**Hand-over note: refillable pocket lighter**

I visited a gift retailer who sells to pipe and cigar smokers. They want a slim flip-top wick lighter that burns ordinary lighter petrol and is sparked by a flint. Their buyers complain of toothed wheels that bite the thumb, lids that go slack, and lighters that dry out in a drawer.

- **Volume:** 2,000 a year.
- **Cost:** €60 ex works, with no more than €6,000 of special tooling.
- **Size, shut:** within 105 high, 22 wide and 16 mm thick.
- **Mass, dry:** under 90 g, but it must feel like solid metal.
- **Fuel:** at least 8 ml. The user refills it with nothing more than a coin.
- **Consumables:** standard 2.4 x 5 mm flints and 2.5 mm braided wick, both changed by the user. It carries one spare flint.
- **Lid:** opens with one thumb, at no more than 5 N on its front edge. It stays shut, and stays open, by itself.
- **Striking:** the thumb gets a tooth-free surface at least 14 mm long and needs no more than 5 N. A clumsy thumb may press on it with 30 N. Any small part that a finger pulls must take 10 N.
- **Life:** five years at 20 openings a day.
- **Storage:** shutting the lid puts the flame out. After a week shut, it lights.
- **Standard:** ISO 9994, including the 1.5 m drop.
- **Look:** bright, with a surface that grips and hides pocket scratches.

We are a small metalware firm. We have saws, presses, lathes, mills, grinding, soldering and polishing in house. Casting, moulding, laser cutting, heat treatment, plating, springs, rubber parts and standard hardware come from regular suppliers.

---

**What the pocket and the thumb ask for**

Five years at 20 openings a day is 36,500 cycles, so the lid mechanism is a fatigue job. Eight millilitres of fuel in a slim body means that the tank must have most of the case, with all the mechanism in the top. I settle on a case of 20 x 14 mm, 79 high with its base, and a lid of 13: 92 mm in all.

The thumb surface decides the layout. A roller lying across the top, under the lid, could be 16 − 2 × 1.2 = 13.6 mm long even at the thickness limit. That is under the 14 asked for. I stand the roller upright in a front corner, in a notch 16.5 deep. There it is 15.8 long and 8.5 in diameter, and adds nothing to the lid's height. Its sleeve rises into the head and ends in a square that turns a separate spark wheel of 5.8. The teeth never meet the thumb.

The roller runs on a fixed 2 mm axle, held below in the deck and above in the flint block. At 30 N the ends of its bore each put about 15 N on the axle. The upper support takes 11 N, 6.8 mm from the bore's end: 73 N mm, or 93 MPa in the 2 mm section.

**Pushing a flint that lies level**

An upright wheel needs a level flint. A coil spring straight behind it has only 3.7 mm of room in front of the lid's knuckle, and 5.7 at the width limit. It must stretch 3.7 as the flint wears, so even a spring 14 long when free drops from 8.3 to 4.6 mm of squeeze and loses nearly half its force. It also blocks the way in for a new flint.

I use a bell-crank lever and stand the spring upright in the deck. The spring gives 2.8 N/mm × 4.5 = 12.6 N on a toe arm of 2.4. The nose is 7.3 above the pivot, so the flint gets 12.6 × 2.4 / 7.3 = 4.1 N. As the spring relaxes the toe's arm grows, and the load stays between 4 and 5.5 N over 3.7 mm of wear. The end of the block's slit then stops the nose short of the teeth.

To reload, the user pulls a beaded grip back. After 22 degrees the toe passes over the plunger's edge and the lever stays back by itself. The flint drops through a window 5.35 long.

The wheel carries a left-hand helical ridge cut into 24 teeth a turn. Plain rings would wear matching grooves in the flint; the helix sweeps its whole face. The wheel is O1 tool steel, toothed while soft and then hardened. The sparks leave along the tangent, within about 1 mm of the bare wick.

**A lid that wants to be shut or open**

One spring must hold both positions. A leaf spring on a cam is the usual answer. With the reach I have, 20 long and 5 wide, a leaf of 7 N/mm is 0.61 thick and bends at about 1,160 MPa under 18 N. Its cam also rubs at full load for 36,500 cycles. A coil of 0.8 wire and 4 mean diameter has the same rate and sees 8 × 18 × 4 / (π × 0.8³) = 360 MPa before curvature is allowed for.

So a coil lifts a plunger, which pushes a crank on the lid's knuckle through a 3.8 mm link. Shut, 14 N at an effective arm of 2.9 gives 41 N mm. Dead centre comes at about 26 degrees. Past it the spring throws the lid to 87.5 degrees, where its heel lands on the case's rear wall and is held with about 13 N mm.

**Keeping petrol in**

Both springs, the axle seat and the block screw's thread sit in blind holes of one brass deck, so no moving part passes into the tank. Deck, wick tube and base are soldered while the case is empty. The base spigot laps 3.2 mm all round, about 190 mm² of joint, and its flange bears on the case's foot in a drop.

The roller's notch opens the lid's rim to the air, so the lid cannot seal there. Instead an oval cup inside it comes down over the wick onto a fluororubber sponge pad. The pad is 2 thick and stands 0.6 proud, so it is squeezed 30%. That should starve the flame and hold the vapour.

The filler is an M6 x 0.75 screw with a coin slot and an O-ring squeezed 20%. Its hollow stem stores the spare flint behind a small cap. Cotton wool is packed through the same hole, and can be hooked out when the wick is changed.

**Metal and making**

Brass has the heft, solders and takes chrome. The tooling limit rules out a deep-drawn shell with its string of dies, and a die-cast one. Milling a bore 78 deep with 0.3 corners from bar is not practical. I take drawn rectangular tube, saw it and broach the bore to 18 x 11.9. Crossed V-grooves at 2 mm pitch cut case and lid into pyramids. The pitch divides 20, 14 and 78, so the case's pyramids end whole at its corners and foot. The grooves are 0.41 deep and leave 0.59 to 0.64 of case wall, and 0.39 beside the shallow rebate in the rim that seats the deck. They stop short of the two hinge ears, which stay plain, with their rear corners rounded.

Lid, deck, base and block are milled from bar. The lid is hollowed to 0.8 under its grooves to save mass, and is thinner only in two small scoops, at the wheel and between the ears. Roller, wheel, axle, plungers, wick tube, grip, filler screw and cap are turned. Link and lever are laser cut from hard 301 strip, which needs no press tool. The lid's link and plunger get a bonded dry film of molybdenum disulphide, about 0.01 thick, which their play allows. The sponge pad is cut from sheet and the two springs are coiled. Pins, screw, washer, O-ring, flints, wick and cotton wool are bought.

**Order of assembly**

1. Solder deck, wick tube and base into the case. Leak test, then plate.
2. Thread the wick, pack the cotton wool and fit the pad.
3. Drop in both springs and the flint plunger, then axle, washer and roller. Grease the rubbing parts.
4. Solder the grip onto the lever, pin the lever into the block, add flint and wheel, lower the block over axle and square, and drive its one screw.
5. Pin link and plunger to the lid, lower the open lid and drive the hinge pin.
6. Fit the filler screw with its seal, spare flint and cap.

**Check against the brief**

- **Size:** met. 92 x 20 x 14.2, within 105 x 22 x 16; the roller stands 0.2 outside the case.
- **Mass:** met. I aimed at 74 g; the pieces add up to about 80 g, under the 90 allowed.
- **Fuel:** met. The bore below the deck holds about 11 ml, and some 9.5 after cotton and wick, where 8 are asked for. The filler's slot is 2.5 wide, as the thickest euro coin is 2.38; at 1.6 it would not take even the thinnest, at 1.67. The largest coin still reaches about 0.75 into the 9 mm recess round the screw's head, and the slot is 0.8 deep.
- **Consumables:** met. Both are standard and user-changed, and a spare flint is stored.
- **Lid force:** to be tested. 41 / 18 = 2.3 N before friction; I estimate up to 3.7 N greased, but about 7 N, a miss, if the toggle runs dry. Petrol can wash the grease out, so plunger and link also have the bonded dry film, and the force must be measured without grease. If it is over 5 N, the lid spring must be weakened, and the pad made softer to suit.
- **Lid holding:** met at both ends of travel. Shut, the spring's 41 N mm faces at most about 15 from the soft pad; open, its 13 faces about 1 from the lid's weight. Friction can park it between about 21 and 31 degrees.
- **Thumb surface:** met, 15.8 mm, or 15.1 between the end chamfers, both over 14.
- **Striking force:** to be tested. With a friction coefficient of 1, 5.4 × 2.9 / 4.25 = 3.7 N.
- **30 N on the roller:** met by calculation; the axle is the most stressed piece, at 93 MPa with the thumb at mid-height. With all 30 N at the roller's upper end it is 21 × 6.8 = 143 N mm, or about 180 MPa, still under the steel's yield of roughly 240 when annealed.
- **10 N on the grip:** met by calculation for the stem; the soldered joint is to be tested. With the pull at the grip's middle, 45 N mm on the stem's rounded section, of modulus 0.096 mm³, is about 470 MPa; at the grip's tip it is 65 N mm and 680 MPa, against roughly 1,200 for the strip.
- **Life:** to be tested. Grooved ears would keep only 0.79 x 0.64 = 0.5 mm² of brass behind each hinge hole. I estimate about 40,000 openings for them, uncertain by a factor of two to three, which is too little in hand over 36,500. So the grooves stop short of the ears: plain, they keep 1.2 x 1.05 = 1.26 mm² there, or 1.24 with the corner rounded, at the price of a plain patch on each side. The same pull then stresses them about 0.4 times as much. They will still bed in at first. Forcing an open lid with 20 N at its front edge pulls on the two ears with about 20 × 18 / 1.6 = 225 N, which needs a test too. A weaker spring would spare them but might not press the pad.
- **Flame out, a week shut, ISO 9994 and the drop:** to be tested.
- **Look:** met by chromed pyramids on all four sides of case and lid. The two hinge ears, the lid's top and the base are plain, and scratches will show more there.
- **Cost and tooling:** not costed. Tube, laser-cut strip and standard hardware serve them. Before release the piece cost at 2,000 a year must be worked out against €60, and the special tools, the broach among them, against €6,000.

Three smaller doubts remain. The grip may reach about 70 °C, though it is touched only to reload. Bare metal that hot can burn a finger, so this stays open: a leaflet, still to be written, must tell the user to let the lighter cool before changing the flint, and the retailer must be asked whether a warning is enough. Friction may stop the drawn-back lever near 29 degrees instead of 32; it still stays back. The lid swings past the wheel with about 0.35 mm, less once play is taken up.

design.py (build123d, millimetres) builds the pieces and their assembly, and ends with product, the parts list, where each made piece names the folder of its shop programs. Its other words: bodies: what moves as one, the first standing still; joins: how the copies of a body hold; joints: a tree, each at 0 in the pose drawn; after: joints that move first; lifted: off the floor for this move; stops: copies that meet at the end of a range; loops: pins that close a linkage; followers: pushed along until they touch; springs: their two ends; order: each copy with the way it comes from, and how far; show: about six seconds of the product at work; comes_out: pulls right out; in_place: wound, tied or threaded where it sits; yearly: how many are made in a year; spec: the ratings, loads, sizes and flows of such a product.

FILE: design.py
"""Slim flip-top wick lighter with a side roller and a pyramid-cut brass case."""
from math import acos, atan2, cos, degrees, hypot, radians, sin, sqrt, tan

from build123d import *


# Case and lid. Heights in the head count from the deck, which is level with the rim.
WIDTH = 20
THICK = 14
PITCH, FLANK = 2, 22.5
RELIEF = PITCH / 2 * tan(radians(FLANK))
CASE_H, FOOT_H = 78, 1
DECK_Z = FOOT_H + CASE_H
BORE_W, BORE_T, BORE_R = 18, 11.9, 0.3  # the drawn tube is broached to this
SOLDER = 0.05  # gap a side for solder
REBATE_X, REBATE_T, REBATE_H, REBATE_R = (-4.9, 2.3), 12.4, 0.5, 0.8  # seat of the deck's flange in the rim
LID_H, EDGE_R, CORNER_BREAK = 13, 1, 0.7
LID_WALL, LID_CORNER = 0.8, 1.7  # wall under the roots of the grooves
SCOOP_R, SCOOP_SWING, SCOOP_H = 3.1, 1, 6  # where the lid's rim swings past the wheel

# Hinge
HINGE_X, EAR_R, OPEN = -8, 3.2, 87.5
EAR_PLAIN, EAR_EDGE = 2.5 * PITCH, 0.3  # the grooves stop short of the ears; their rear corners are rounded
HINGE_PLAY, KNUCKLE_R = 0.1, 1.5
KNUCKLE_W = BORE_T - 2 * HINGE_PLAY
HINGE_D, HINGE_DOME, EAR_HOLE = 1.5, 0.3, 1.6
HINGE_RIDGES, HINGE_RIDGE_W = 1.6, 0.3  # ISO 8742 grooved pin: three ridges on its middle third grip the knuckle
KNUCKLE_HOLE = HINGE_D  # H11, as ISO 8742 asks
GRIP_BAY = 3.6  # gap in the knuckle for the lever's grip

# Toggle of the lid: crank, link, plunger and coil spring. The spring presses 14 N shut, 18 N at dead centre and 5 N open.
THROW, THROW_ANGLE, CRANK_Y, CRANK_PIN_Y, CRANK_PIN_L = 2.5, 275, 0.2, 0.7, 5
LINK_L, LINK_T, LINK_SLOT, LINK_HOLE, EYE_R, EYE_PLAY = 3.8, 1.21, 1.6, 1.05, 1, 0.2
PUSH_X, PUSH_Y, PUSH_BORE, PUSH_D, PUSH_H = -4.8, 2.5, 5.1, 5, 4.2  # the plunger, from its pin down
LID_SPRING_D, LID_WIRE, LID_COILS, LID_SPRING_FREE = 4.8, 0.8, 9, 13.4
PIN_D, PIN_L, PIN_HOLE = 1, 4, 1.1  # ISO 2338 dowels

# Roller, wheel and axle
AXIS_X = 5.1  # one axis for roller and wheel, as far forward as the swinging lid allows
AXIS_Y, NOTCH_R = -2.95, 4.5
NOTCH_X, NOTCH_H = 1.4, 16.5  # the notch takes the whole front wall, so the roller stands out alone
ROLLER_D = 8.5  # its rear edge stands behind the notch's lip
ROLLER_H, BANDS, FLUTES, ROLLER_POSE = 15.8, 8, 8, 15
RING_DEPTH, RING_ROOT, FLUTE_DEPTH = 0.35, 0.1, 0.4
LINES, LINE_STEP, LINE_D, LINE_DEPTH = 4, 5, 0.8, 0.06  # fine upright lines on each land, so many degrees apart
SLEEVE_D, SQUARE, SQUARE_PLAY, SQUARE_R, LEAD_IN = 3.7, 3, 0.1, 0.6, 0.3
END_PLAY, SLEEVE_BORE = 0.25, 2.2  # the roller bears on the axle below its sleeve
WASHER_D, WASHER_BORE, WASHER_T = 5, 2.2, 0.3  # ISO 7089 M2
WHEEL_D, WHEEL_CORE, WHEEL_END, WHEEL_H, WHEEL_Z, WHEEL_HUB = 5.8, 4.9, 4.8, 4.4, 1.35, 0.3
RIDGE_LEAD, RIDGE_ANGLE, RIDGE_ROOT = 0.9, 45, 0.45  # four turns of a slim left-hand ridge, so its teeth sweep the flint's whole face
TEETH, GULLET_D, GULLET_DEPTH = 24, 0.8, 0.3
AXLE_D, AXLE_HOLE, AXLE_SEAT, AXLE_FOOT = 2, 2.03, 2.05, 3  # a plain pin in the reamed roller, shut in between deck and block
JOURNAL_D, JOURNAL_HOLE, AXLE_PLAY = 1.5, 1.55, 0.1  # its upper end

# Flint block and flint feed
BLOCK_REAR, BLOCK_FRONT, BLOCK_H, BLOCK_R, BLOCK_EDGE = -4.9, 1.8, 7, 0.4, 0.2
BLOCK_T = 5.4
RIB_R, RIB_H, RIB_FILLET = 0.6, 5.9, 1.7  # upright rib at the block's rear, behind the lever's stem
LOWER_ARM, UPPER_ARM, UPPER_R, TAPER_X = 1.3, 1.2, 1.7, 0.8
SLEEVE_HOLE, SLIT_W, SLIT_END = 3.9, 1.15, 0.6
WINDOW_X, WINDOW_W, WINDOW_R, GUIDE_X = 0.8, 3.4, 0.8, -4.55  # a new flint drops in level between these two ends
LEG_X, LEG_T, LEG_H, LEG_R, LEG_PLAY = -0.3, 4, 4.3, 1.2, 0.05
SCREW, SCREW_L, LUG_R, LUG_FILLET = (-0.4, 2.8), 4, 1.8, 1.6
M16, M16_PITCH, M16_CORE, M16_CLEAR, M16_DEPTH, M16_DRILL = 1.6, 0.35, 1.25, 1.8, 3.6, 4.2  # blind M1.6 thread
PAN_D, PAN_H = 3.2, 1.3  # ISO 7045 M1.6
FLINT_D, FLINT_L, FLINT_BORE, FLINT_Z = 2.4, 5, 2.5, 4  # standard 2.4 x 5 lighter flint
FLINT_X = AXIS_X - WHEEL_D / 2 - FLINT_L
LEVER_T, PIVOT, HUB_R, KNEE, KNEE_R = 0.91, (-3, -3), 1.1, (-3.6, 1.6), 1.35
LEVER_BACK = 32  # the knee rests on the hinge pin, 10 degrees past dead centre
TOE_ARM, TOE_ANGLE, TOE_R, NOSE_Z, NOSE_R = 3.6, 228, 0.5, 4.3, 0.8
STEM_D, STEM_L, STEM_ANGLE, STEM_R = 1, 5.2, 120, 2  # cranked stem, in one piece with the lever
STEM_ROOT, STEM_ROUND = 3.5, 0.4  # its edges are ground round from this far beyond the knee; the root stays square
GRIP_D, GRIP_NECK, BEADS, BEAD_PITCH, GRIP_LEAN, GRIP_GAP = 2.1, 1.7, 4, 1.05, 6, 0.9
STEM_TIP, STEM_SEAT, GRIP_DRILL = 2.9, 1.1, 3  # its end in the grip
PLUNGER_X, PLUNGER_BORE, PLUNGER_D, PLUNGER_H, SPIGOT_D, SPIGOT_H = -5.2, 3.2, 3.1, 3.8, 1.8, 2
CROWN_D, CROWN_ANGLE = 1.6, 30  # flat top of the plunger; on the cone round it the toe holds the lever back
SPRING_D, SPRING_WIRE, SPRING_COILS, SPRING_FREE = 3, 0.5, 14, 15

# Deck; both springs stand in blind bores
DECK_H, DECK_PLATE, DECK_WALL, DECK_R, SPRING_SEAT = 21.5, 6.4, 0.8, 2.5, -20.5
SWING_X, SWING_Z = -4.3, -4.6  # step under the knuckle and its crank
LEDGE_X, LEDGE_Z = -5.6, -3  # ledge on that step, which keeps the link pin inside the plunger's bore
TOE_SLOT_X, TOE_SLOT_Z = (-7.2, -2.1), -7.3
DECK_FLOOR, DECK_FRONT, AXLE_BOSS = 1.2, 1.5, 3.7  # floor of the notch, and the wall that shuts the tank beside it

# Wick, its tube and seal, and the snuffer cup in the lid
WICK_X, TUFT_Z, WICK_TOP, TUFT_D, TUFT_R = 4.4, 6.2, 9.1, 3.5, 1.3
WICK_Y, WICK_D, WICK_JOG, WICK_DROP = 3.75, 2.5, 6, 68
STRAND_D, COLUMNS, ROWS = 2.9, 6, 4  # the wadding is one strand of cotton wool, thin enough for the filler hole
TUBE_HOLE, TUBE_BORE, TUBE_FOOT, TUBE_D, TUBE_TOP, WICK_HOLE = 3.1, 2.3, -4.4, 3.4, 4, 2.6
SEAL_X, SEAL_Z, SEAL_T, SEAL_HOLE, SEAL_R = 1.7, -1.4, 2, 2.8, 1  # sponge in a step of the deck, 0.6 proud until the shut lid presses it flush
CUP_W, CUP_L, CUP_WALL = 3.8, 6, 0.8  # oval, so that its rim swings clear of the upright tuft

# Base and filler; heights count from the floor
BASE_SPIGOT, BOSS_D, BOSS_H = 3.2, 8, 9.7  # the soldered spigot laps three times the case's wall
HEAD_BORE, HEAD_D, HEAD_H, COIN_SLOT = 9, 8.8, 1.4, (2.5, 0.8)  # the slot takes any euro coin
FILLER_D, FILLER_PITCH, FILLER_TOP, STORE_D, STORE_TOP, STORE_DEPTH = 6, 0.75, 10.2, 5, 12.7, 9.4
GLAND_D, GLAND_H, FILLER_CORD = 8.4, 0.8, 1  # O-ring 6 x 1
CAP_D, CAP_H, CAP_THREAD, CAP_PITCH, CAP_L, STORE_TAP = 4.8, 2.5, 3, 0.5, 4.2, 5.2
THREAD_RELIEF = 0.9  # or 1.6 pitches

ON_FLOOR = (Align.CENTER, Align.CENTER, Align.MIN)
HANGING = (Align.CENTER, Align.CENTER, Align.MAX)
PLUG_W, PLUG_T = BORE_W - 2 * SOLDER, BORE_T - 2 * SOLDER
CEILING, LID_FRONT, LID_SIDE = LID_H - LID_WALL, WIDTH / 2 - RELIEF - LID_WALL, THICK / 2 - RELIEF - LID_WALL
WELL_R, ROOM_Y, FLOOR_Z = PUSH_BORE / 2 + DECK_WALL, AXIS_Y + NOTCH_R + DECK_WALL, -NOTCH_H - DECK_FLOOR
ROLLER_Z = WASHER_T - NOTCH_H
SQUARE_Z, SLEEVE_TOP = WHEEL_Z - END_PLAY - ROLLER_Z, WHEEL_Z + WHEEL_H - END_PLAY - ROLLER_Z
GAP_H = BLOCK_H - UPPER_ARM - LOWER_ARM
JOURNAL_Z = BLOCK_H - UPPER_ARM - AXLE_PLAY
BROKEN_CORNER = Vector(WIDTH / 2 - RELIEF, RELIEF - THICK / 2) + Vector(-1, 1).normalized() * CORNER_BREAK
BAND = (ROLLER_H + RING_ROOT) / BANDS


def polar(start, length, angle):
    return start[0] + length * cos(radians(angle)), start[1] + length * sin(radians(angle))


# Places on the flint lever, and the spring length that they leave
TOE = polar(PIVOT, TOE_ARM, TOE_ANGLE)
ELBOW = polar(KNEE, STEM_L, STEM_ANGLE)
GRIP_AT = polar(ELBOW, GRIP_GAP, 90 - GRIP_LEAN)
PLUNGER_Z = TOE[1] - TOE_R
SPRING_L = PLUNGER_Z - PLUNGER_H - SPRING_SEAT

# The toggle's pins with the lid shut and open, and the spring length that they leave
CRANK, CRANK_OPEN = (polar((HINGE_X, 0), THROW, THROW_ANGLE + turn) for turn in (0, OPEN))
PUSH_Z = CRANK_OPEN[1] - sqrt(LINK_L**2 - (PUSH_X - CRANK_OPEN[0])**2)
PUSH_STROKE = PUSH_Z + sqrt((LINK_L + THROW)**2 - (PUSH_X - HINGE_X)**2)
LINK_LEAN = degrees(atan2(PUSH_X - CRANK_OPEN[0], CRANK_OPEN[1] - PUSH_Z))
LID_SPRING_L = PUSH_Z - PUSH_H - SPRING_SEAT


def link(a, ra, b, rb):
    """Two circles and the web between their tangents."""
    way = degrees(atan2(b[1] - a[1], b[0] - a[0]))
    side = degrees(acos((ra - rb) / hypot(b[0] - a[0], b[1] - a[1])))
    with BuildSketch(mode=Mode.PRIVATE) as web:
        Polygon(polar(a, ra, way - side), polar(b, rb, way - side), polar(b, rb, way + side), polar(a, ra, way + side), align=None)
        for centre, radius in ((a, ra), (b, rb)):
            with Locations(centre):
                Circle(radius)
    return web.sketch


def corners(sketch, *points):
    return [sketch.vertices().sort_by_distance((*point, 0))[0] for point in points]


def serrated(across, start, end):
    """Outline of a strip along y with V-grooves in both edges."""
    edge = [(across / 2 - RELIEF * (1 - i % 2), start + i * PITCH / 2) for i in range(round(2 * (end - start) / PITCH) + 1)]
    return edge + [(-x, y) for x, y in reversed(edge)]


def studded_bar(bottom, top):
    """A bar whose four sides are cut into pyramids by crossed V-grooves."""
    with BuildPart(mode=Mode.PRIVATE) as bar:
        with BuildSketch(Plane.XY.offset(bottom)):
            Polygon(*serrated(WIDTH, -THICK / 2, THICK / 2), align=None)
            Polygon(*serrated(THICK, -WIDTH / 2, WIDTH / 2), align=None, rotation=90, mode=Mode.INTERSECT)
        extrude(amount=top - bottom)
        for plane, across in ((Plane.XZ, WIDTH), (Plane.YZ, THICK)):
            with BuildSketch(plane):
                Polygon(*serrated(across, bottom, top), align=None)
            extrude(amount=WIDTH, both=True, mode=Mode.INTERSECT)
    return bar.part


def notch_outline():
    """The corner of the deck that the roller stands in, open to the front and the near side."""
    with BuildSketch(mode=Mode.PRIVATE) as notch:
        with Locations((AXIS_X - NOTCH_R, AXIS_Y + NOTCH_R)):
            RectangleRounded(WIDTH, WIDTH, NOTCH_R, align=(Align.MIN, Align.MAX))
    return notch.sketch


def corner_break(z, way):
    """What is taken off the sharp corner below (1) or above (-1) the roller."""
    with BuildPart(mode=Mode.PRIVATE) as wedge:
        with Locations(Plane(BROKEN_CORNER + Vector(0, 0, z), x_dir=(1, 1, 0), z_dir=(1, -1, way * sqrt(2)))):
            Box(2 * PITCH, 2 * PITCH, PITCH, align=ON_FLOOR)
    return wedge.part


def rebate_outline():
    with BuildSketch(mode=Mode.PRIVATE) as rebate:
        with Locations((REBATE_X[0], 0)):
            RectangleRounded(REBATE_X[1] - REBATE_X[0], REBATE_T, REBATE_R, align=(Align.MIN, Align.CENTER))
    return rebate.sketch


def make_case():
    with BuildPart() as case:
        add(studded_bar(-CASE_H, 2 * PITCH))
        with BuildSketch(Plane.XY.offset(-PITCH / 2)) as ears:  # plain metal round the hinge holes
            with Locations((-WIDTH / 2, 0)):
                Rectangle(EAR_PLAIN, THICK, align=(Align.MIN, Align.CENTER))
            fillet(ears.vertices().group_by(Axis.X)[0], EAR_EDGE)
        extrude(amount=EAR_PLAIN)
        with BuildSketch():
            RectangleRounded(BORE_W, BORE_T, BORE_R)
        extrude(amount=CASE_H, both=True, mode=Mode.SUBTRACT)
        with BuildSketch(Plane.XZ):  # rim and hinge ears
            Rectangle(2 * WIDTH, LID_H, align=(Align.CENTER, Align.MIN))
            with Locations((HINGE_X, 0)):
                Circle(EAR_R, mode=Mode.SUBTRACT)
                Circle(EAR_HOLE / 2)
        extrude(amount=THICK, both=True, mode=Mode.SUBTRACT)
        with Locations((-WIDTH / 2, 0, -KNUCKLE_R)):  # ledge that stops the open lid
            Box(WIDTH / 2, BORE_T, LID_H, align=ON_FLOOR, mode=Mode.SUBTRACT)
        extrude(rebate_outline(), amount=-REBATE_H, mode=Mode.SUBTRACT)
        with Locations((NOTCH_X, 0), (BORE_W / 2 - BORE_R, THICK)):  # notch: the near wall, then the front wall
            Box(WIDTH, WIDTH, NOTCH_H, align=(Align.MIN, Align.MAX, Align.MAX), mode=Mode.SUBTRACT)
        add(corner_break(-NOTCH_H, 1), mode=Mode.SUBTRACT)
    return case.part


def knuckle_outline(crank=False):
    """Knuckle with the heel that lies flat on the ledge when open, and the crank on its far part."""
    front, heel = HINGE_X + KNUCKLE_R, polar((HINGE_X, 0), KNUCKLE_R, 270 - OPEN)
    with BuildSketch(mode=Mode.PRIVATE) as knuckle:
        with Locations((HINGE_X, 0)):
            Circle(KNUCKLE_R)
        Polygon(heel, (HINGE_X, -KNUCKLE_R), (front, -KNUCKLE_R), (front, PITCH), (RELIEF - WIDTH / 2, PITCH), align=None)
        if crank:
            for root in ((CRANK[0], 0), (front - EYE_R, -KNUCKLE_R)):
                add(link(root, EYE_R, CRANK, EYE_R))
            fillet(corners(knuckle, (CRANK[0] - EYE_R, -KNUCKLE_R)), EYE_R + EYE_PLAY)
    return knuckle.sketch


def cup_outline():
    with BuildSketch(mode=Mode.PRIVATE) as cup:
        with Locations((WICK_X - CUP_W / 2, WICK_Y)):
            SlotOverall(CUP_L, CUP_W, align=(Align.MIN, Align.CENTER))
    return cup.sketch


def lid_scoops():
    """Outlines and depths of the two places where the wall is thinner: round the wheel, and across between the ears."""
    with BuildSketch(mode=Mode.PRIVATE) as wheel, Locations((AXIS_X + SCOOP_SWING / 2, AXIS_Y)):
        SlotCenterToCenter(SCOOP_SWING, 2 * SCOOP_R)
    with BuildSketch(mode=Mode.PRIVATE) as ears, Locations((HINGE_X + KNUCKLE_R + LID_CORNER, 0)):
        SlotOverall(KNUCKLE_W + 4 * HINGE_PLAY, 2 * LID_CORNER, rotation=90)
    return (wheel.sketch, SCOOP_H), (ears.sketch, EAR_R)


def lid_hollow():
    """Inside of the lid: round the snuffer cup's wall, and into the bay that the grip swings into."""
    wall, cup_r = HINGE_X + KNUCKLE_R, CUP_W / 2 + CUP_WALL
    near, far, cup = AXIS_Y - GRIP_BAY / 2, AXIS_Y + GRIP_BAY / 2, (WICK_X - cup_r, WICK_Y - cup_r)
    front = [(BLOCK_REAR, -LID_SIDE), (LID_FRONT, -LID_SIDE), (LID_FRONT, cup[1])]
    side, bay = [(cup[0], LID_SIDE), (wall, LID_SIDE)], [(-LID_FRONT, far), (-LID_FRONT, near)]
    with BuildSketch(mode=Mode.PRIVATE) as hollow:
        Polygon(*front, cup, *side, (wall, far), *bay, (wall, near), align=None)
        fillet(corners(hollow, *front, *side, *bay), LID_CORNER)
        fillet(corners(hollow, cup), cup_r)
    return hollow.sketch


def make_lid():
    with BuildPart() as lid:
        Box(WIDTH, THICK, LID_H, align=ON_FLOOR)
        fillet(lid.edges().group_by(Axis.Z)[-1], EDGE_R)
        add(studded_bar(0, LID_H + PITCH / 2), mode=Mode.INTERSECT)
        add(corner_break(0, -1), mode=Mode.SUBTRACT)
        with Locations(*[Location((HINGE_X, side * KNUCKLE_W / 2, 0), (-side * 90, 0, 0)) for side in (-1, 1)]):  # room for the ears
            Cylinder(EAR_R + HINGE_PLAY, PITCH, align=ON_FLOOR, mode=Mode.SUBTRACT)
        with Locations((HINGE_X, 0, 0)):
            Box(WIDTH / 4, THICK, PITCH, align=(Align.MAX, Align.CENTER, Align.MIN), mode=Mode.SUBTRACT)
        extrude(Plane.XZ * knuckle_outline(), amount=KNUCKLE_W / 2, both=True)
        extrude(Plane.XZ.offset(-KNUCKLE_W / 2) * knuckle_outline(crank=True), amount=KNUCKLE_W / 2 - CRANK_Y)
        for outline, depth in ((lid_hollow(), CEILING), (cup_outline(), CEILING), *lid_scoops()):
            extrude(outline, amount=depth, both=True, mode=Mode.SUBTRACT)
        with Locations((HINGE_X, PUSH_Y, CRANK[1] + EYE_R + EYE_PLAY)):  # fork for the link
            Box(WIDTH / 4, LINK_SLOT, THROW, align=HANGING, mode=Mode.SUBTRACT)
        with Locations(Plane.XZ), Locations((HINGE_X, 0)):
            Hole(KNUCKLE_HOLE / 2)
        with Locations(Plane.XZ.offset(-CRANK_PIN_Y)), Locations(CRANK):  # blind; the case's wall and ear shut the pin in
            Cylinder(LINK_HOLE / 2, THICK, align=HANGING, mode=Mode.SUBTRACT)
    return lid.part


def make_lid_link():
    with BuildPart() as strut:
        extrude(link((0, 0), EYE_R, (0, -LINK_L), EYE_R), amount=LINK_T)
        with Locations((0, 0), (0, -LINK_L)):
            Hole(LINK_HOLE / 2)
    return strut.part


def make_lid_plunger():
    with BuildPart() as plunger:
        with Locations((0, 0, EYE_R + EYE_PLAY)):
            Cylinder(PUSH_D / 2, EYE_R + EYE_PLAY + PUSH_H, align=HANGING)
        chamfer(plunger.edges().filter_by(GeomType.CIRCLE), EYE_PLAY)
        Box(PUSH_BORE, LINK_SLOT, 2 * (EYE_R + EYE_PLAY), mode=Mode.SUBTRACT)
        with Locations(Plane.XZ):
            Hole(LINK_HOLE / 2)
    return plunger.part


def plug_outline():
    """What is sealed into either end of the case."""
    with BuildSketch(mode=Mode.PRIVATE) as plug:
        RectangleRounded(PLUG_W, PLUG_T, BORE_R)
    return plug.sketch


def leg_outline(play=0):
    with BuildSketch(mode=Mode.PRIVATE) as leg:
        with Locations((BLOCK_REAR - play, AXIS_Y)):
            RectangleRounded(LEG_X - BLOCK_REAR + 2 * play, LEG_T + 2 * play, LEG_R + play, align=(Align.MIN, Align.CENTER))
    return leg.sketch


def deck_stem():
    """What hangs under the deck plate: the walls of the notch and of both springs."""
    with BuildSketch(mode=Mode.PRIVATE) as stem:
        with Locations((PUSH_X - WELL_R, 0)):
            Rectangle(PLUG_W / 2 - PUSH_X + WELL_R, PLUG_T, align=(Align.MIN, Align.CENTER))
        fillet(stem.vertices().group_by(Axis.X)[-1], BORE_R)
        fillet(stem.vertices().group_by(Axis.X)[0], WELL_R)
    return stem.sketch


def deck_wells():
    return link((PLUNGER_X, AXIS_Y), PLUNGER_BORE / 2 + DECK_WALL, (PUSH_X, PUSH_Y), WELL_R)


def wick_room():
    """The part of the tank that reaches up behind the notch."""
    with BuildSketch(Plane.XZ.offset(-ROOM_Y), mode=Mode.PRIVATE) as room:
        with Locations((PUSH_X + WELL_R, -DECK_PLATE)):
            RectangleRounded(PLUG_W / 2 - DECK_FRONT - PUSH_X - WELL_R, DECK_H, DECK_R, align=(Align.MIN, Align.MAX))
    return room.sketch

def toe_slot():
    with BuildSketch(mode=Mode.PRIVATE) as slot:
        with Locations((TOE_SLOT_X[0], AXIS_Y)):
            SlotOverall(TOE_SLOT_X[1] - TOE_SLOT_X[0], LINK_SLOT, align=(Align.MIN, Align.CENTER))
    return slot.sketch

def make_deck():
    with BuildPart() as deck:
        Box(PLUG_W, REBATE_T - 2 * SOLDER, REBATE_H, align=HANGING)  # flange
        extrude(plug_outline(), amount=-DECK_PLATE)
        extrude(deck_stem(), amount=FLOOR_Z)
        extrude(deck_wells(), amount=-DECK_H)
        with Locations((AXIS_X, AXIS_Y)):
            Cylinder(AXLE_BOSS / 2, DECK_H, align=HANGING)
        extrude(notch_outline(), amount=-NOTCH_H, mode=Mode.SUBTRACT)
        extrude(leg_outline(LEG_PLAY), amount=SWING_Z, mode=Mode.SUBTRACT)
        extrude(toe_slot(), amount=TOE_SLOT_Z, mode=Mode.SUBTRACT)
        for x, z, side in ((SWING_X, LEDGE_Z, Align.MAX), (LEDGE_X, SWING_Z, Align.MAX), (SEAL_X, SEAL_Z, Align.MIN)):  # steps for crank and wick seal
            with Locations((x, 0, z)):
                Box(WIDTH, THICK, DECK_H, align=(side, Align.CENTER, Align.MIN), mode=Mode.SUBTRACT)
        extrude(wick_room(), amount=THICK, dir=(0, 1, 0), mode=Mode.SUBTRACT)
        for at, d, depth in (((PLUNGER_X, AXIS_Y), PLUNGER_BORE, -SPRING_SEAT), ((PUSH_X, PUSH_Y), PUSH_BORE, -SPRING_SEAT),
                             ((AXIS_X, AXIS_Y), AXLE_SEAT, NOTCH_H + AXLE_FOOT)):
            with Locations(at):
                Hole(d / 2, depth)
        with Locations((WICK_X, WICK_Y)):
            CounterBoreHole(WICK_HOLE / 2, TUBE_HOLE / 2, -TUBE_FOOT, DECK_PLATE + DECK_R)
        with Locations(SCREW):
            CounterBoreHole(M16_CORE / 2, M16 / 2, M16_DEPTH, M16_DRILL)
    return deck.part


def make_base():
    with BuildPart() as base:
        Box(WIDTH - 2 * RELIEF, THICK - 2 * RELIEF, FOOT_H + BASE_SPIGOT, align=ON_FLOOR)
        fillet(base.edges().group_by(Axis.Z)[0], EDGE_R)
        split(bisect_by=Plane.XY.offset(FOOT_H), keep=Keep.BOTTOM)
        extrude(Pos(0, 0, FOOT_H) * plug_outline(), amount=BASE_SPIGOT)
        Cylinder(BOSS_D / 2, BOSS_H, align=ON_FLOOR)
        for d, h in ((HEAD_BORE, HEAD_H), (GLAND_D, HEAD_H + GLAND_H), (FILLER_D, BOSS_H)):
            Cylinder(d / 2, h, align=ON_FLOOR, mode=Mode.SUBTRACT)
    return base.part


def block_outline(nose_r, rib=False, lug=False):
    """Plan of the flint block with one of its arms."""
    with BuildSketch(mode=Mode.PRIVATE) as plan:
        with Locations((BLOCK_REAR, AXIS_Y)):
            Rectangle(TAPER_X - BLOCK_REAR, BLOCK_T, align=(Align.MIN, Align.CENTER))
        fillet(plan.vertices().group_by(Axis.X)[0], BLOCK_R)
        add(link((TAPER_X, AXIS_Y), BLOCK_T / 2, (AXIS_X, AXIS_Y), nose_r))
        if lug:
            add(link((SCREW[0], AXIS_Y), LUG_R, SCREW, LUG_R))
            fillet(corners(plan, *[(SCREW[0] + side * LUG_R, AXIS_Y + BLOCK_T / 2) for side in (-1, 1)]), LUG_FILLET)
        if rib:
            rib_y = AXIS_Y + BLOCK_T / 2 - RIB_R
            with Locations((BLOCK_REAR - RIB_R, rib_y)):
                SlotOverall(4 * RIB_R, 2 * RIB_R, align=(Align.MIN, Align.CENTER))
            fillet(corners(plan, (BLOCK_REAR, rib_y - RIB_R)), RIB_FILLET)
    return plan.sketch


def window_outline():  # the flint is loaded here
    with BuildSketch(mode=Mode.PRIVATE) as window:
        with Locations((WINDOW_X, AXIS_Y)):
            RectangleRounded(WINDOW_X - HINGE_X, WINDOW_W, WINDOW_R, align=(Align.MAX, Align.CENTER))
    return window.sketch


def make_flint_block():
    with BuildPart() as block:
        extrude(block_outline(UPPER_R), amount=BLOCK_H)
        chamfer(block.edges().group_by(Axis.Z)[-1], BLOCK_EDGE)
        extrude(block_outline(UPPER_R, rib=True), amount=RIB_H)
        with Locations((BLOCK_FRONT, AXIS_Y, LOWER_ARM)):  # gap for the wheel
            Box(WIDTH, THICK, GAP_H, align=(Align.MIN, Align.CENTER, Align.MIN), mode=Mode.SUBTRACT)
        extrude(block_outline(BLOCK_T / 2, lug=True), amount=LOWER_ARM)
        extrude(leg_outline(), amount=-LEG_H)
        with Locations((SLIT_END, AXIS_Y)):  # slit for the lever
            Box(WIDTH, SLIT_W, WIDTH, align=(Align.MAX, Align.CENTER, Align.CENTER), mode=Mode.SUBTRACT)
        extrude(Pos(0, 0, FLINT_Z) * window_outline(), amount=BLOCK_H, mode=Mode.SUBTRACT)
        with Locations(Plane.YZ.offset(GUIDE_X)), Locations((AXIS_Y, FLINT_Z)):  # flint guide
            Cylinder(FLINT_BORE / 2, WIDTH, align=ON_FLOOR, mode=Mode.SUBTRACT)
        with Locations(Plane.XZ), Locations(PIVOT):
            Hole(PIN_HOLE / 2)
        with Locations((AXIS_X, AXIS_Y)):
            Hole(JOURNAL_HOLE / 2)
            Hole(SLEEVE_HOLE / 2, LOWER_ARM)
        with Locations(SCREW):
            Hole(M16_CLEAR / 2)
    return block.part


def stem_line(start):
    """Middle of the lever's stem, from so far beyond the knee to its end in the grip."""
    with BuildLine(mode=Mode.PRIVATE) as stem:
        FilletPolyline(polar(KNEE, start, STEM_ANGLE), ELBOW, polar(GRIP_AT, STEM_TIP, 90 - GRIP_LEAN), radius=STEM_R)
    return stem.wire()


def lever_outline():
    with BuildSketch(mode=Mode.PRIVATE) as lever:
        add(link(PIVOT, HUB_R, TOE, TOE_R))
        add(link(PIVOT, HUB_R, KNEE, KNEE_R))
        add(link(KNEE, NOSE_R, (FLINT_X - NOSE_R, NOSE_Z), NOSE_R))  # the slit's end stops the nose short of the wheel
        trace(stem_line(0), STEM_D)
        for way in (1, -1):  # rounds the inside corners
            offset(amount=way * LEVER_T / 2)
    return lever.sketch


def make_flint_lever():
    path = Pos(0, 0, LEVER_T / 2) * stem_line(STEM_ROOT)
    with BuildPart() as lever:
        extrude(lever_outline(), amount=LEVER_T)
        with BuildSketch(Plane(path @ 0, x_dir=(0, 0, 1), z_dir=path % 0)):  # the stem's four edges
            Rectangle(2 * LEVER_T, 2 * STEM_D)
            RectangleRounded(LEVER_T, STEM_D, STEM_ROUND, mode=Mode.SUBTRACT)
        sweep(path=path, mode=Mode.SUBTRACT)
        with Locations(PIVOT):
            Hole(PIN_HOLE / 2)
    return lever.part


def make_grip():
    top = BEADS * BEAD_PITCH
    with BuildPart() as grip:
        with BuildSketch(Plane.XZ):
            with BuildLine():
                for z in (i * BEAD_PITCH for i in range(BEADS)):
                    ThreePointArc((GRIP_NECK / 2, z), (GRIP_D / 2, z + BEAD_PITCH / 2), (GRIP_NECK / 2, z + BEAD_PITCH))
                Polyline((GRIP_NECK / 2, top), (0, top), (0, 0), (GRIP_NECK / 2, 0))
            make_face()
        revolve()
        Hole(STEM_SEAT / 2, GRIP_DRILL)
    return grip.part


def plunger_profile():
    """Crown, cone and body, from the top down."""
    return [(CROWN_D, 0), (PLUNGER_D, (CROWN_D - PLUNGER_D) / 2 * tan(radians(CROWN_ANGLE))), (PLUNGER_D, -PLUNGER_H)]


def make_plunger():
    with BuildPart() as plunger:
        add(turned((0, 0), *plunger_profile(), (0, -PLUNGER_H)))
        Cylinder(SPIGOT_D / 2, PLUNGER_H + SPIGOT_H, align=HANGING)
    return plunger.part


def line_centres(land=0):
    """Centres of the fine round grooves on the land that faces that way."""
    return [polar((0, 0), (ROLLER_D + LINE_D) / 2 - LINE_DEPTH, land + (i - (LINES - 1) / 2) * LINE_STEP) for i in range(LINES)]


def make_roller():
    with BuildPart() as roller:
        Cylinder(ROLLER_D / 2, ROLLER_H, align=ON_FLOOR)
        with BuildSketch(Plane.XZ):  # ring grooves; the outer two chamfer the ends
            with Locations(*[(ROLLER_D / 2, i * BAND - RING_ROOT / 2) for i in range(BANDS + 1)]):
                Trapezoid(RING_ROOT + 4 * RING_DEPTH, 2 * RING_DEPTH, 45, rotation=90)
        revolve(mode=Mode.SUBTRACT)
        with BuildSketch():  # flutes, cut at the flank angle of the pyramids
            with PolarLocations(ROLLER_D / 2 - FLUTE_DEPTH, FLUTES, start_angle=FLANK):
                Polygon((0, 0), polar((0, 0), PITCH * 0.7, FLANK - 90), polar((0, 0), PITCH * 0.7, 90 - FLANK), align=None)
        extrude(amount=ROLLER_H, mode=Mode.SUBTRACT)
        with BuildSketch(), PolarLocations(0, FLUTES):  # fine lines on the lands
            with Locations(*line_centres()):
                Circle(LINE_D / 2)
        extrude(amount=ROLLER_H, mode=Mode.SUBTRACT)
        Cylinder(SLEEVE_D / 2, SLEEVE_TOP, align=ON_FLOOR)
        chamfer(roller.edges().sort_by(Axis.Z)[-1], LEAD_IN)
        with BuildSketch(Plane.XY.offset(SQUARE_Z)):  # square that drives the wheel
            Circle(ROLLER_D / 2)
            Rectangle(SQUARE, SQUARE, mode=Mode.SUBTRACT)
        extrude(amount=WHEEL_H, mode=Mode.SUBTRACT)
        with Locations((0, 0, SLEEVE_TOP)):
            CounterBoreHole(AXLE_HOLE / 2, SLEEVE_BORE / 2, SLEEVE_TOP - ROLLER_H)
    return roller.part


def wheel_profile():
    """The blank with its chamfers and its plain hub, from the top down."""
    edge = (WHEEL_D - WHEEL_END) / 2
    return [(WHEEL_END, WHEEL_H), (WHEEL_D, WHEEL_H - edge), (WHEEL_D, WHEEL_HUB + edge), (WHEEL_END, WHEEL_HUB), (WHEEL_END, 0)]


def make_spark_wheel():
    rise = (WHEEL_D - WHEEL_CORE) / 2 + 0.02
    flank = RIDGE_ROOT / 2 + rise * tan(radians(RIDGE_ANGLE / 2))
    with BuildPart() as turn:  # one turn of the groove
        with BuildLine():
            Helix(RIDGE_LEAD, RIDGE_LEAD, WHEEL_CORE / 2, lefthand=True)
        with BuildSketch(Plane.XZ), Locations((WHEEL_CORE / 2, 0)):
            Polygon((0, -RIDGE_ROOT / 2), (rise, -flank), (rise, flank), (0, RIDGE_ROOT / 2), align=None)
        sweep(is_frenet=True)
    with BuildPart() as wheel:
        add(turned((0, WHEEL_H), *wheel_profile(), (0, 0)))
        for i in range(-1, round(WHEEL_H / RIDGE_LEAD) + 1):
            add(Pos(0, 0, i * RIDGE_LEAD) * turn.part, mode=Mode.SUBTRACT)
        with BuildSketch():  # hollow gullets leave sharp teeth
            with PolarLocations((WHEEL_D + GULLET_D) / 2 - GULLET_DEPTH, TEETH):
                Circle(GULLET_D / 2)
            RectangleRounded(SQUARE + SQUARE_PLAY, SQUARE + SQUARE_PLAY, SQUARE_R)
        extrude(amount=WHEEL_H, mode=Mode.SUBTRACT)
    return wheel.part


def turned(*profile):
    """A solid of revolution about z from its (diameter, z) corners."""
    with BuildPart(mode=Mode.PRIVATE) as part:
        with BuildSketch(Plane.XZ):
            Polygon(*[(d / 2, z) for d, z in profile], align=None)
        revolve()
    return part.part


def thread_profile(d, pitch, shoulder, tip):
    """A threaded end from its tip to its shoulder, with lead chamfer and relief."""
    way, core = (1 if shoulder > tip else -1), round(d - 1.3 * pitch, 1)
    relief, lead = shoulder - way * max(THREAD_RELIEF, 1.6 * pitch), (d - core) / 2
    return [(core, tip), (d, tip + way * lead), (d, relief), (core, relief), (core, shoulder)]


def axle_profile():
    """Journal, shoulder and shank, from the top down; both ends are chamfered."""
    edge, foot = LEAD_IN / 2, -NOTCH_H - AXLE_FOOT
    return [(JOURNAL_D - LEAD_IN, BLOCK_H), (JOURNAL_D, BLOCK_H - edge), (JOURNAL_D, JOURNAL_Z), (AXLE_D, JOURNAL_Z),
            (AXLE_D, foot + edge), (AXLE_D - LEAD_IN, foot)]


def make_axle():
    return turned((0, BLOCK_H), *axle_profile(), (0, -NOTCH_H - AXLE_FOOT))


def make_wick_tube():
    with BuildPart() as tube:
        with Locations((0, 0, TUBE_TOP)):
            Cylinder((TUBE_HOLE - SOLDER) / 2, TUBE_TOP - TUBE_FOOT, align=HANGING)
            Cylinder(TUBE_D / 2, TUBE_TOP - SEAL_Z - SEAL_T, align=HANGING)  # its shoulder keeps the seal down
        Hole(TUBE_BORE / 2)
    return tube.part


def seal_outline():
    with BuildSketch(mode=Mode.PRIVATE) as seal:
        with Locations((SEAL_X + SOLDER, AXIS_Y + NOTCH_R)):
            RectangleRounded(PLUG_W / 2 - SEAL_X - SOLDER, BORE_T / 2 - AXIS_Y - NOTCH_R, SEAL_R, align=Align.MIN)
        with Locations((WICK_X, WICK_Y)):
            Circle(SEAL_HOLE / 2, mode=Mode.SUBTRACT)
    return seal.sketch


def make_wick_seal():
    with BuildPart() as seal:
        extrude(seal_outline(), amount=SEAL_T)
    return seal.part


def make_filler_screw():
    neck = HEAD_H + GLAND_H
    with BuildPart() as screw:
        add(turned((0, STORE_TOP), (STORE_D, STORE_TOP), *thread_profile(FILLER_D, FILLER_PITCH, neck, FILLER_TOP),
                   (FILLER_D, neck), (FILLER_D, HEAD_H), (HEAD_D, HEAD_H), (HEAD_D, 0), (0, 0)))
        with Locations((0, 0, STORE_TOP)):  # store for the spare flint
            CounterBoreHole(FLINT_BORE / 2, CAP_THREAD / 2, STORE_TAP, STORE_DEPTH)
        Box(2 * HEAD_D, *COIN_SLOT, align=ON_FLOOR, mode=Mode.SUBTRACT)
    return screw.part


def make_store_cap():
    with BuildPart() as cap:
        add(turned((0, -CAP_L), *thread_profile(CAP_THREAD, CAP_PITCH, 0, -CAP_L), (CAP_D, 0), (CAP_D, CAP_H), (0, CAP_H)))
    return cap.part


def make_ring(outside, bore, height):
    with BuildPart() as ring:
        Cylinder(outside / 2, height, align=ON_FLOOR)
        Hole(bore / 2)
    return ring.part


def make_rod(d, length):
    with BuildPart() as rod:
        Cylinder(d / 2, length, align=ON_FLOOR)
    return rod.part


def make_o_ring(bore, cord):
    with BuildPart() as ring:
        Torus((bore + cord) / 2, cord / 2)
    return ring.part


def make_hinge_pin():
    """ISO 8742 centre-grooved pin with crowned ends."""
    r, end = HINGE_D / 2, THICK / 2
    with BuildPart() as pin:
        with BuildSketch(Plane.XZ):
            with BuildLine():
                RadiusArc((0, end), (r, end - HINGE_DOME), (r**2 + HINGE_DOME**2) / (2 * HINGE_DOME))
                Polyline((r, end - HINGE_DOME), (r, 0), (0, 0), (0, end))
            make_face()
        revolve()
        mirror(about=Plane.XY)
        with PolarLocations((HINGE_RIDGES - HINGE_RIDGE_W) / 2, 3):
            Cylinder(HINGE_RIDGE_W / 2, THICK / 3)
    return pin.part


def make_screw():
    """ISO 7045 M1.6 pan head."""
    with BuildPart() as screw:
        Cylinder(PAN_D / 2, PAN_H, align=ON_FLOOR)
        fillet(screw.edges().sort_by(Axis.Z)[-1], PAN_H / 2)
        Cylinder(M16 / 2, SCREW_L, align=HANGING)
        with Locations((0, 0, PAN_H)):
            for turn in (0, 90):
                Box(PAN_D / 2, PAN_D / 8, PAN_D / 4, rotation=(0, 0, turn), align=HANGING, mode=Mode.SUBTRACT)
    return screw.part


def make_wick():
    with BuildPart() as wick:
        add(turned((0, TUBE_TOP), (WICK_D, TUBE_TOP), (TUFT_D, TUFT_Z), (TUFT_D, WICK_TOP), (0, WICK_TOP)))  # frayed tip
        fillet(wick.edges().sort_by(Axis.Z)[-1], TUFT_R)
        with BuildLine():  # under the notch it turns to the middle of the tank and runs down to the filler's mouth
            Line((0, 0, TUBE_TOP), (0, 0, FLOOR_Z))
            Spline((0, 0, FLOOR_Z), (0, -WICK_Y, FLOOR_Z - WICK_JOG), tangents=((0, 0, -1), (0, 0, -1)))
            Line((0, -WICK_Y, FLOOR_Z - WICK_JOG), (0, -WICK_Y, -WICK_DROP))
        with BuildSketch(Plane.XY.offset(TUBE_TOP)):
            Circle(WICK_D / 2)
        sweep()
    return wick.part


def make_wadding():  # its folds are drawn regular and without the fluff that fills the gaps
    step_x, step_y, ends = BORE_W / COLUMNS, BORE_T / ROWS, []
    fold = (step_x + STRAND_D) / 2
    for row in range(ROWS):
        for i, column in enumerate(range(COLUMNS)[::(-1)**row]):
            x, y = (column + 0.5) * step_x - BORE_W / 2, (row + 0.5) * step_y - BORE_T / 2
            foot = STORE_TOP + CAP_H if abs(x) < FILLER_D / 2 else BOSS_H
            ends += [Vector(x, y, DECK_Z - DECK_H - fold), Vector(x, y, foot + fold)][::(-1)**i]
    with BuildPart() as wadding:
        with BuildLine():
            for i in range(0, len(ends), 2):
                run = Line(ends[i], ends[i + 1])
                if i + 2 < len(ends):
                    TangentArc(run @ 1, ends[i + 2], tangent=run % 1)
        with BuildSketch(Plane(ends[0])):
            Circle(STRAND_D / 2)
        sweep()
        add(Pos(WICK_X, WICK_Y, DECK_Z) * make_wick(), mode=Mode.SUBTRACT)  # it beds round the wick
    return wadding.part

if __name__ == "__main__":
    deck = Pos(0, 0, DECK_Z)
    lid = deck * Pos(HINGE_X, 0, 0) * Rot(0, -OPEN, 0) * Pos(-HINGE_X, 0, 0)
    axis, wick, feed, push = deck * Pos(AXIS_X, AXIS_Y), deck * Pos(WICK_X, WICK_Y), deck * Pos(0, AXIS_Y), deck * Pos(PUSH_X, PUSH_Y)
    across, flint = Rot(90, 0, 0), make_rod(FLINT_D, FLINT_L)
    assembly = Compound(children=[
        deck * make_case(),  # Case-1
        deck * make_deck(),  # Deck-1
        Pos() * make_base(),  # Base-1
        lid * make_lid(),  # Lid-1
        deck * Pos(HINGE_X, 0) * across * make_hinge_pin(),  # Hinge pin-1
        lid * Pos(CRANK[0], CRANK_PIN_Y + CRANK_PIN_L, CRANK[1]) * across * make_rod(PIN_D, CRANK_PIN_L),  # Crank pin-1
        deck * Pos(CRANK_OPEN[0], PUSH_Y + LINK_T / 2, CRANK_OPEN[1]) * Rot(90, 0, LINK_LEAN) * make_lid_link(),  # Lid link-1
        push * Pos(0, PIN_L / 2, PUSH_Z) * across * make_rod(PIN_D, PIN_L),  # Link pin-1
        push * Pos(0, 0, PUSH_Z) * make_lid_plunger(),  # Lid plunger-1
        push * Pos(0, 0, SPRING_SEAT) * make_ring(LID_SPRING_D, LID_SPRING_D - 2 * LID_WIRE, LID_SPRING_L),  # Lid spring-1
        wick * make_wick_tube(),  # Wick tube-1
        deck * Pos(0, 0, SEAL_Z) * make_wick_seal(),  # Wick seal-1
        wick * make_wick(),  # Wick-1
        Pos() * make_wadding(),  # Wadding-1
        deck * make_flint_block(),  # Flint block-1
        deck * Pos(*SCREW, LOWER_ARM) * make_screw(),  # Block screw-1
        feed * Pos(0, LEVER_T / 2) * across * make_flint_lever(),  # Flint lever-1
        feed * Pos(GRIP_AT[0], 0, GRIP_AT[1]) * Rot(0, GRIP_LEAN, 0) * make_grip(),  # Grip-1
        feed * Pos(PIVOT[0], PIN_L / 2, PIVOT[1]) * across * make_rod(PIN_D, PIN_L),  # Lever pin-1
        feed * Pos(PLUNGER_X, 0, PLUNGER_Z) * make_plunger(),  # Plunger-1
        feed * Pos(PLUNGER_X, 0, SPRING_SEAT) * make_ring(SPRING_D, SPRING_D - 2 * SPRING_WIRE, SPRING_L),  # Flint spring-1
        feed * Pos(FLINT_X, 0, FLINT_Z) * Rot(0, 90, 0) * flint,  # Flint-1
        axis * Pos(0, 0, -NOTCH_H) * make_ring(WASHER_D, WASHER_BORE, WASHER_T),  # Thrust washer-1
        axis * Pos(0, 0, ROLLER_Z) * Rot(0, 0, ROLLER_POSE) * make_roller(),  # Roller-1
        axis * Pos(0, 0, WHEEL_Z) * Rot(0, 0, ROLLER_POSE) * make_spark_wheel(),  # Spark wheel-1
        axis * make_axle(),  # Axle-1
        Pos() * make_filler_screw(),  # Filler screw-1
        Pos(0, 0, HEAD_H + GLAND_H / 2) * make_o_ring(FILLER_D, FILLER_CORD),  # Filler seal-1
        Pos(0, 0, STORE_TOP - STORE_DEPTH) * flint,  # Flint-2
        Pos(0, 0, STORE_TOP) * make_store_cap(),  # Store cap-1
    ])

BRASS, HARD_STRIP, TURNED_STEEL = "brass C360", "stainless spring steel 301", "stainless steel 303"
SPONGE = "foam"  # soft closed-cell FKM sponge, proof against petrol and 200 C
UP, DOWN = [0, 0, 1], [0, 0, -1]
FILLER_OUT, CAP_OUT = 11 * 360, 9 * 360


def thread(male, d, pitch, start, end, x=0, y=0):
    return {"male": male, "d": d, "pitch": pitch, "from": [x, y, start], "to": [x, y, end]}


product = {
    "name": "Flip-top wick lighter with side roller",
    "yearly": 2000,
    "pieces": {
        "Case": {"folder": "case", "material": "brass C260", "finish": "chrome"},
        "Deck": {"folder": "deck", "material": BRASS, "finish": "chrome", "threads": [
            thread(False, M16, M16_PITCH, 0, -M16_DEPTH, *SCREW)]},
        "Base": {"folder": "base", "material": BRASS, "finish": "chrome", "threads": [
            thread(False, FILLER_D, FILLER_PITCH, HEAD_H + GLAND_H, BOSS_H)]},
        "Lid": {"folder": "lid", "material": BRASS, "finish": "chrome"},
        # Link and plunger of the lid have a bonded dry film of molybdenum disulphide, which is dark grey
        "Lid link": {"folder": "lid_link", "material": HARD_STRIP, "finish": "dark grey paint"},
        "Lid plunger": {"folder": "lid_plunger", "material": TURNED_STEEL, "finish": "dark grey paint"},
        "Lid spring": {"folder": "lid_spring", "material": "spring steel", "finish": "steel"},
        "Wick seal": {"folder": "wick_seal", "material": SPONGE, "finish": "black rubber"},
        "Wick tube": {"folder": "wick_tube", "material": BRASS, "finish": "chrome"},
        "Flint block": {"folder": "flint_block", "material": BRASS, "finish": "chrome"},
        "Flint lever": {"folder": "flint_lever", "material": HARD_STRIP, "finish": "stainless steel"},
        "Grip": {"folder": "grip", "material": BRASS, "finish": "chrome"},
        "Plunger": {"folder": "plunger", "material": "stainless steel 420", "finish": "stainless steel"},
        "Flint spring": {"folder": "flint_spring", "material": "spring steel", "finish": "steel"},
        "Roller": {"folder": "roller", "material": BRASS, "finish": "chrome"},
        "Spark wheel": {"folder": "spark_wheel", "material": "tool steel O1", "finish": "blackened steel"},
        "Axle": {"folder": "axle", "material": TURNED_STEEL, "finish": "stainless steel"},
        "Filler screw": {"folder": "filler_screw", "material": BRASS, "finish": "chrome", "threads": [
            thread(True, FILLER_D, FILLER_PITCH, HEAD_H + GLAND_H, FILLER_TOP),
            thread(False, CAP_THREAD, CAP_PITCH, STORE_TOP, STORE_TOP - STORE_TAP)]},
        "Store cap": {"folder": "store_cap", "material": BRASS, "finish": "brass", "threads": [
            thread(True, CAP_THREAD, CAP_PITCH, 0, -CAP_L)]},
        "Hinge pin": {"bought": f"grooved pin ISO 8742 {HINGE_D} x {THICK}", "material": TURNED_STEEL, "finish": "stainless steel", "grams": 0.2},
        "Crank pin": {"bought": f"ISO2338 {PIN_D}x{CRANK_PIN_L}"},
        "Link pin": {"bought": f"ISO2338 {PIN_D}x{PIN_L}"},
        "Lever pin": {"bought": f"ISO2338 {PIN_D}x{PIN_L}"},
        "Block screw": {"bought": f"ISO7045 M{M16}x{SCREW_L}", "material": "stainless steel 304"},
        "Thrust washer": {"bought": "ISO7089 M2", "material": "stainless steel 304"},
        "Filler seal": {"bought": f"ORING {FILLER_D}x{FILLER_CORD}", "material": "rubber FKM"},
        "Flint": {"bought": "lighter flint 2.4 x 5", "material": "ferrocerium", "finish": "dark grey paint", "grams": 0.15},
        "Wick": {"bought": "braided cotton lighter wick 2.5 with copper wire, trimmed", "material": "cotton fabric", "finish": "#f1e9d8 fabric", "grams": 0.3},
        "Wadding": {"bought": "cotton wool sliver, 1.5 g a metre", "material": "cotton wool", "finish": "white felt", "grams": 1.6},
    },
    "bodies": {
        "frame": ["Case-1"],
        "lid": ["Lid-1", "Hinge pin-1", "Crank pin-1"],
        "link": ["Lid link-1"],
        "lid plunger": ["Lid plunger-1", "Link pin-1"],
        "roller": ["Roller-1", "Spark wheel-1"],
        "lever": ["Flint lever-1", "Grip-1"],
        "plunger": ["Plunger-1"],
        "filler": ["Filler screw-1", "Filler seal-1", "Flint-2"],
        "store": ["Store cap-1"],
    },
    "joins": [
        ["Deck-1", "Case-1", "solder"], ["Wick tube-1", "Deck-1", "solder"],  # tin-silver solder, before plating
        ["Base-1", "Case-1", "solder"],  # likewise, on bare brass, while the tank is empty
        ["Grip-1", "Flint lever-1", "solder"],
        ["Hinge pin-1", "Lid-1", "press"],
        ["Wick-1", "Wick tube-1", "press"],  # the soft braid is pulled into a narrower bore
    ],
    "joints": [
        {"name": "lid", "type": "hinge", "on": "frame", "moves": "lid", "at": [HINGE_X, 0, DECK_Z], "axis": [0, 1, 0],
         "range": [0, OPEN]},
        {"name": "link", "type": "hinge", "on": "lid", "moves": "link", "at": [CRANK_OPEN[0], PUSH_Y, DECK_Z + CRANK_OPEN[1]], "axis": [0, 1, 0]},
        {"name": "lid plunger", "type": "slide", "on": "frame", "moves": "lid plunger", "at": [PUSH_X, PUSH_Y, DECK_Z + PUSH_Z],
         "axis": UP, "range": [-PUSH_STROKE, 0]},
        {"name": "roller", "type": "hinge", "on": "frame", "moves": "roller", "at": [AXIS_X, AXIS_Y, DECK_Z], "axis": DOWN},
        # The flint slides on as it wears 3.7, the lever follows 30 degrees and the plunger 1.6; the ranges are a new flint's
        {"name": "lever", "type": "hinge", "on": "frame", "moves": "lever", "at": [PIVOT[0], AXIS_Y, DECK_Z + PIVOT[1]],
         "axis": [0, -1, 0], "range": [0, LEVER_BACK]},
        {"name": "plunger", "type": "slide", "on": "frame", "moves": "plunger", "at": [PLUNGER_X, AXIS_Y, DECK_Z + PLUNGER_Z],
         "axis": UP, "range": [-0.8, 0]},
        {"name": "filler", "type": "screw", "on": "frame", "moves": "filler", "at": [0, 0, 0], "axis": DOWN,
         "pitch": FILLER_PITCH, "range": [0, FILLER_OUT], "comes_out": True, "lifted": True},
        {"name": "store", "type": "screw", "on": "filler", "moves": "store", "at": [0, 0, STORE_TOP], "axis": UP,
         "pitch": CAP_PITCH, "range": [0, CAP_OUT], "after": {"filler": FILLER_OUT}, "comes_out": True, "lifted": True},
    ],
    "stops": [
        {"joint": "lid", "at": 0, "between": ["Lid-1", "Case-1"]},
        {"joint": "lid", "at": OPEN, "between": ["Lid-1", "Case-1"]},
        {"joint": "lever", "at": 0, "between": ["Flint lever-1", "Flint-1"]},
        {"joint": "lever", "at": LEVER_BACK, "between": ["Flint lever-1", "Hinge pin-1"]},
    ],
    "loops": [{"between": ["link", "lid plunger"], "at": [PUSH_X, PUSH_Y, DECK_Z + PUSH_Z], "axis": [0, 1, 0]}],
    "followers": [{"joint": "plunger", "between": ["Plunger-1", "Flint lever-1"], "toward": 1}],
    "springs": [{"copy": copy, "from": ["frame", [x, y, DECK_Z + SPRING_SEAT]], "to": [body, [x, y, DECK_Z + SPRING_SEAT + length]]}
                for copy, body, x, y, length in (("Flint spring-1", "plunger", PLUNGER_X, AXIS_Y, SPRING_L),
                                                 ("Lid spring-1", "lid plunger", PUSH_X, PUSH_Y, LID_SPRING_L))],
    "order": [
        {"put": ["Case-1"]},
        {"put": ["Deck-1"], "from": UP, "travel": 40},
        {"put": ["Wick tube-1"], "from": UP, "travel": 10},
        {"put": ["Base-1"], "from": DOWN, "travel": 12},  # then the leak test and plating
        # A 100 long wick goes down its tube, wire first, and its tail is hooked out of the filler hole and held there.
        # The wadding is fed in through that hole with a rod; then the wick is drawn up until its tail is inside, and its tip is trimmed.
        # To renew the wick, the wadding is hooked and drawn out of the filler hole, and both steps are done again.
        {"put": ["Wick-1"], "in_place": "threaded"},
        {"put": ["Wadding-1"], "in_place": "threaded"},
        {"put": ["Wick seal-1"], "from": UP, "travel": 12},
        {"put": ["Flint spring-1", "Lid spring-1"], "from": UP, "travel": 30},
        {"put": ["Plunger-1"], "from": UP, "travel": 25},  # both plungers, the toe, the link and all pins are greased
        {"put": ["Axle-1"], "from": UP, "travel": 30},
        {"put": ["Thrust washer-1"], "from": UP, "travel": 30},
        {"put": ["Roller-1"], "from": UP, "travel": 30},
        {"group": "striker", "steps": [
            {"put": ["Flint lever-1"]},
            {"put": ["Grip-1"], "from": [sin(radians(GRIP_LEAN)), 0, cos(radians(GRIP_LEAN))], "travel": 8},
            {"put": ["Flint block-1"], "from": [1, 0, 0], "travel": 12},
            {"put": ["Lever pin-1"], "from": [0, -1, 0], "travel": 8},
            {"put": ["Flint-1"], "from": [1, 0, 0], "travel": 14},
            {"put": ["Spark wheel-1"], "from": [1, 0, 0], "travel": 10}]},
        {"put": ["@striker"], "from": UP, "travel": 20},
        {"put": ["Block screw-1"], "from": UP, "travel": 15},  # with thread locker
        {"group": "cap", "steps": [
            {"put": ["Lid-1"]},
            {"put": ["Lid link-1"], "from": [1, 0, 0], "travel": 6},
            {"put": ["Crank pin-1"], "from": [0, 1, 0], "travel": 8},
            {"put": ["Lid plunger-1"], "from": DOWN, "travel": 8},
            {"put": ["Link pin-1"], "from": [0, 1, 0], "travel": 8}]},
        {"put": ["@cap"], "from": UP, "travel": 25},
        {"put": ["Hinge pin-1"], "from": [0, 1, 0], "travel": 18},
        {"group": "plug", "steps": [
            {"put": ["Filler screw-1"]},
            {"put": ["Filler seal-1"], "from": UP, "travel": 14},
            {"put": ["Flint-2"], "from": UP, "travel": 12},
            {"put": ["Store cap-1"], "from": UP, "travel": 6}]},
        {"put": ["@plug"], "from": DOWN, "travel": 20},
    ],
    "show": [
        {"move": {"lever": LEVER_BACK}, "seconds": 0.8},
        {"move": {"lever": 0}, "seconds": 0.5},
        {"move": {"lid": OPEN}, "seconds": 1},
        {"move": {"lid": 0}, "seconds": 0.8},
        {"move": {"roller": 360}, "seconds": 1.5},
        {"light": True, "seconds": 0.5},
        {"move": {"lid": OPEN}, "seconds": 1},
    ],
    "spec": {
        "size": [None, THICK, None], "grams": 74,
        "hot": {"Wick-1": 200},  # only the tuft is at the fuel's boiling point; the wick in the tank stays cool
        "loads": [{"joint": "lid", "newtons": 20}, {"joint": "lever", "newtons": 10}, {"joint": "roller", "newton_metres": 0.04},
                  {"on": "Roller-1", "newtons": 30, "way": [0, 1, 0], "at": [AXIS_X, AXIS_Y - ROLLER_D / 2, DECK_Z - NOTCH_H / 2]}],
    },
}
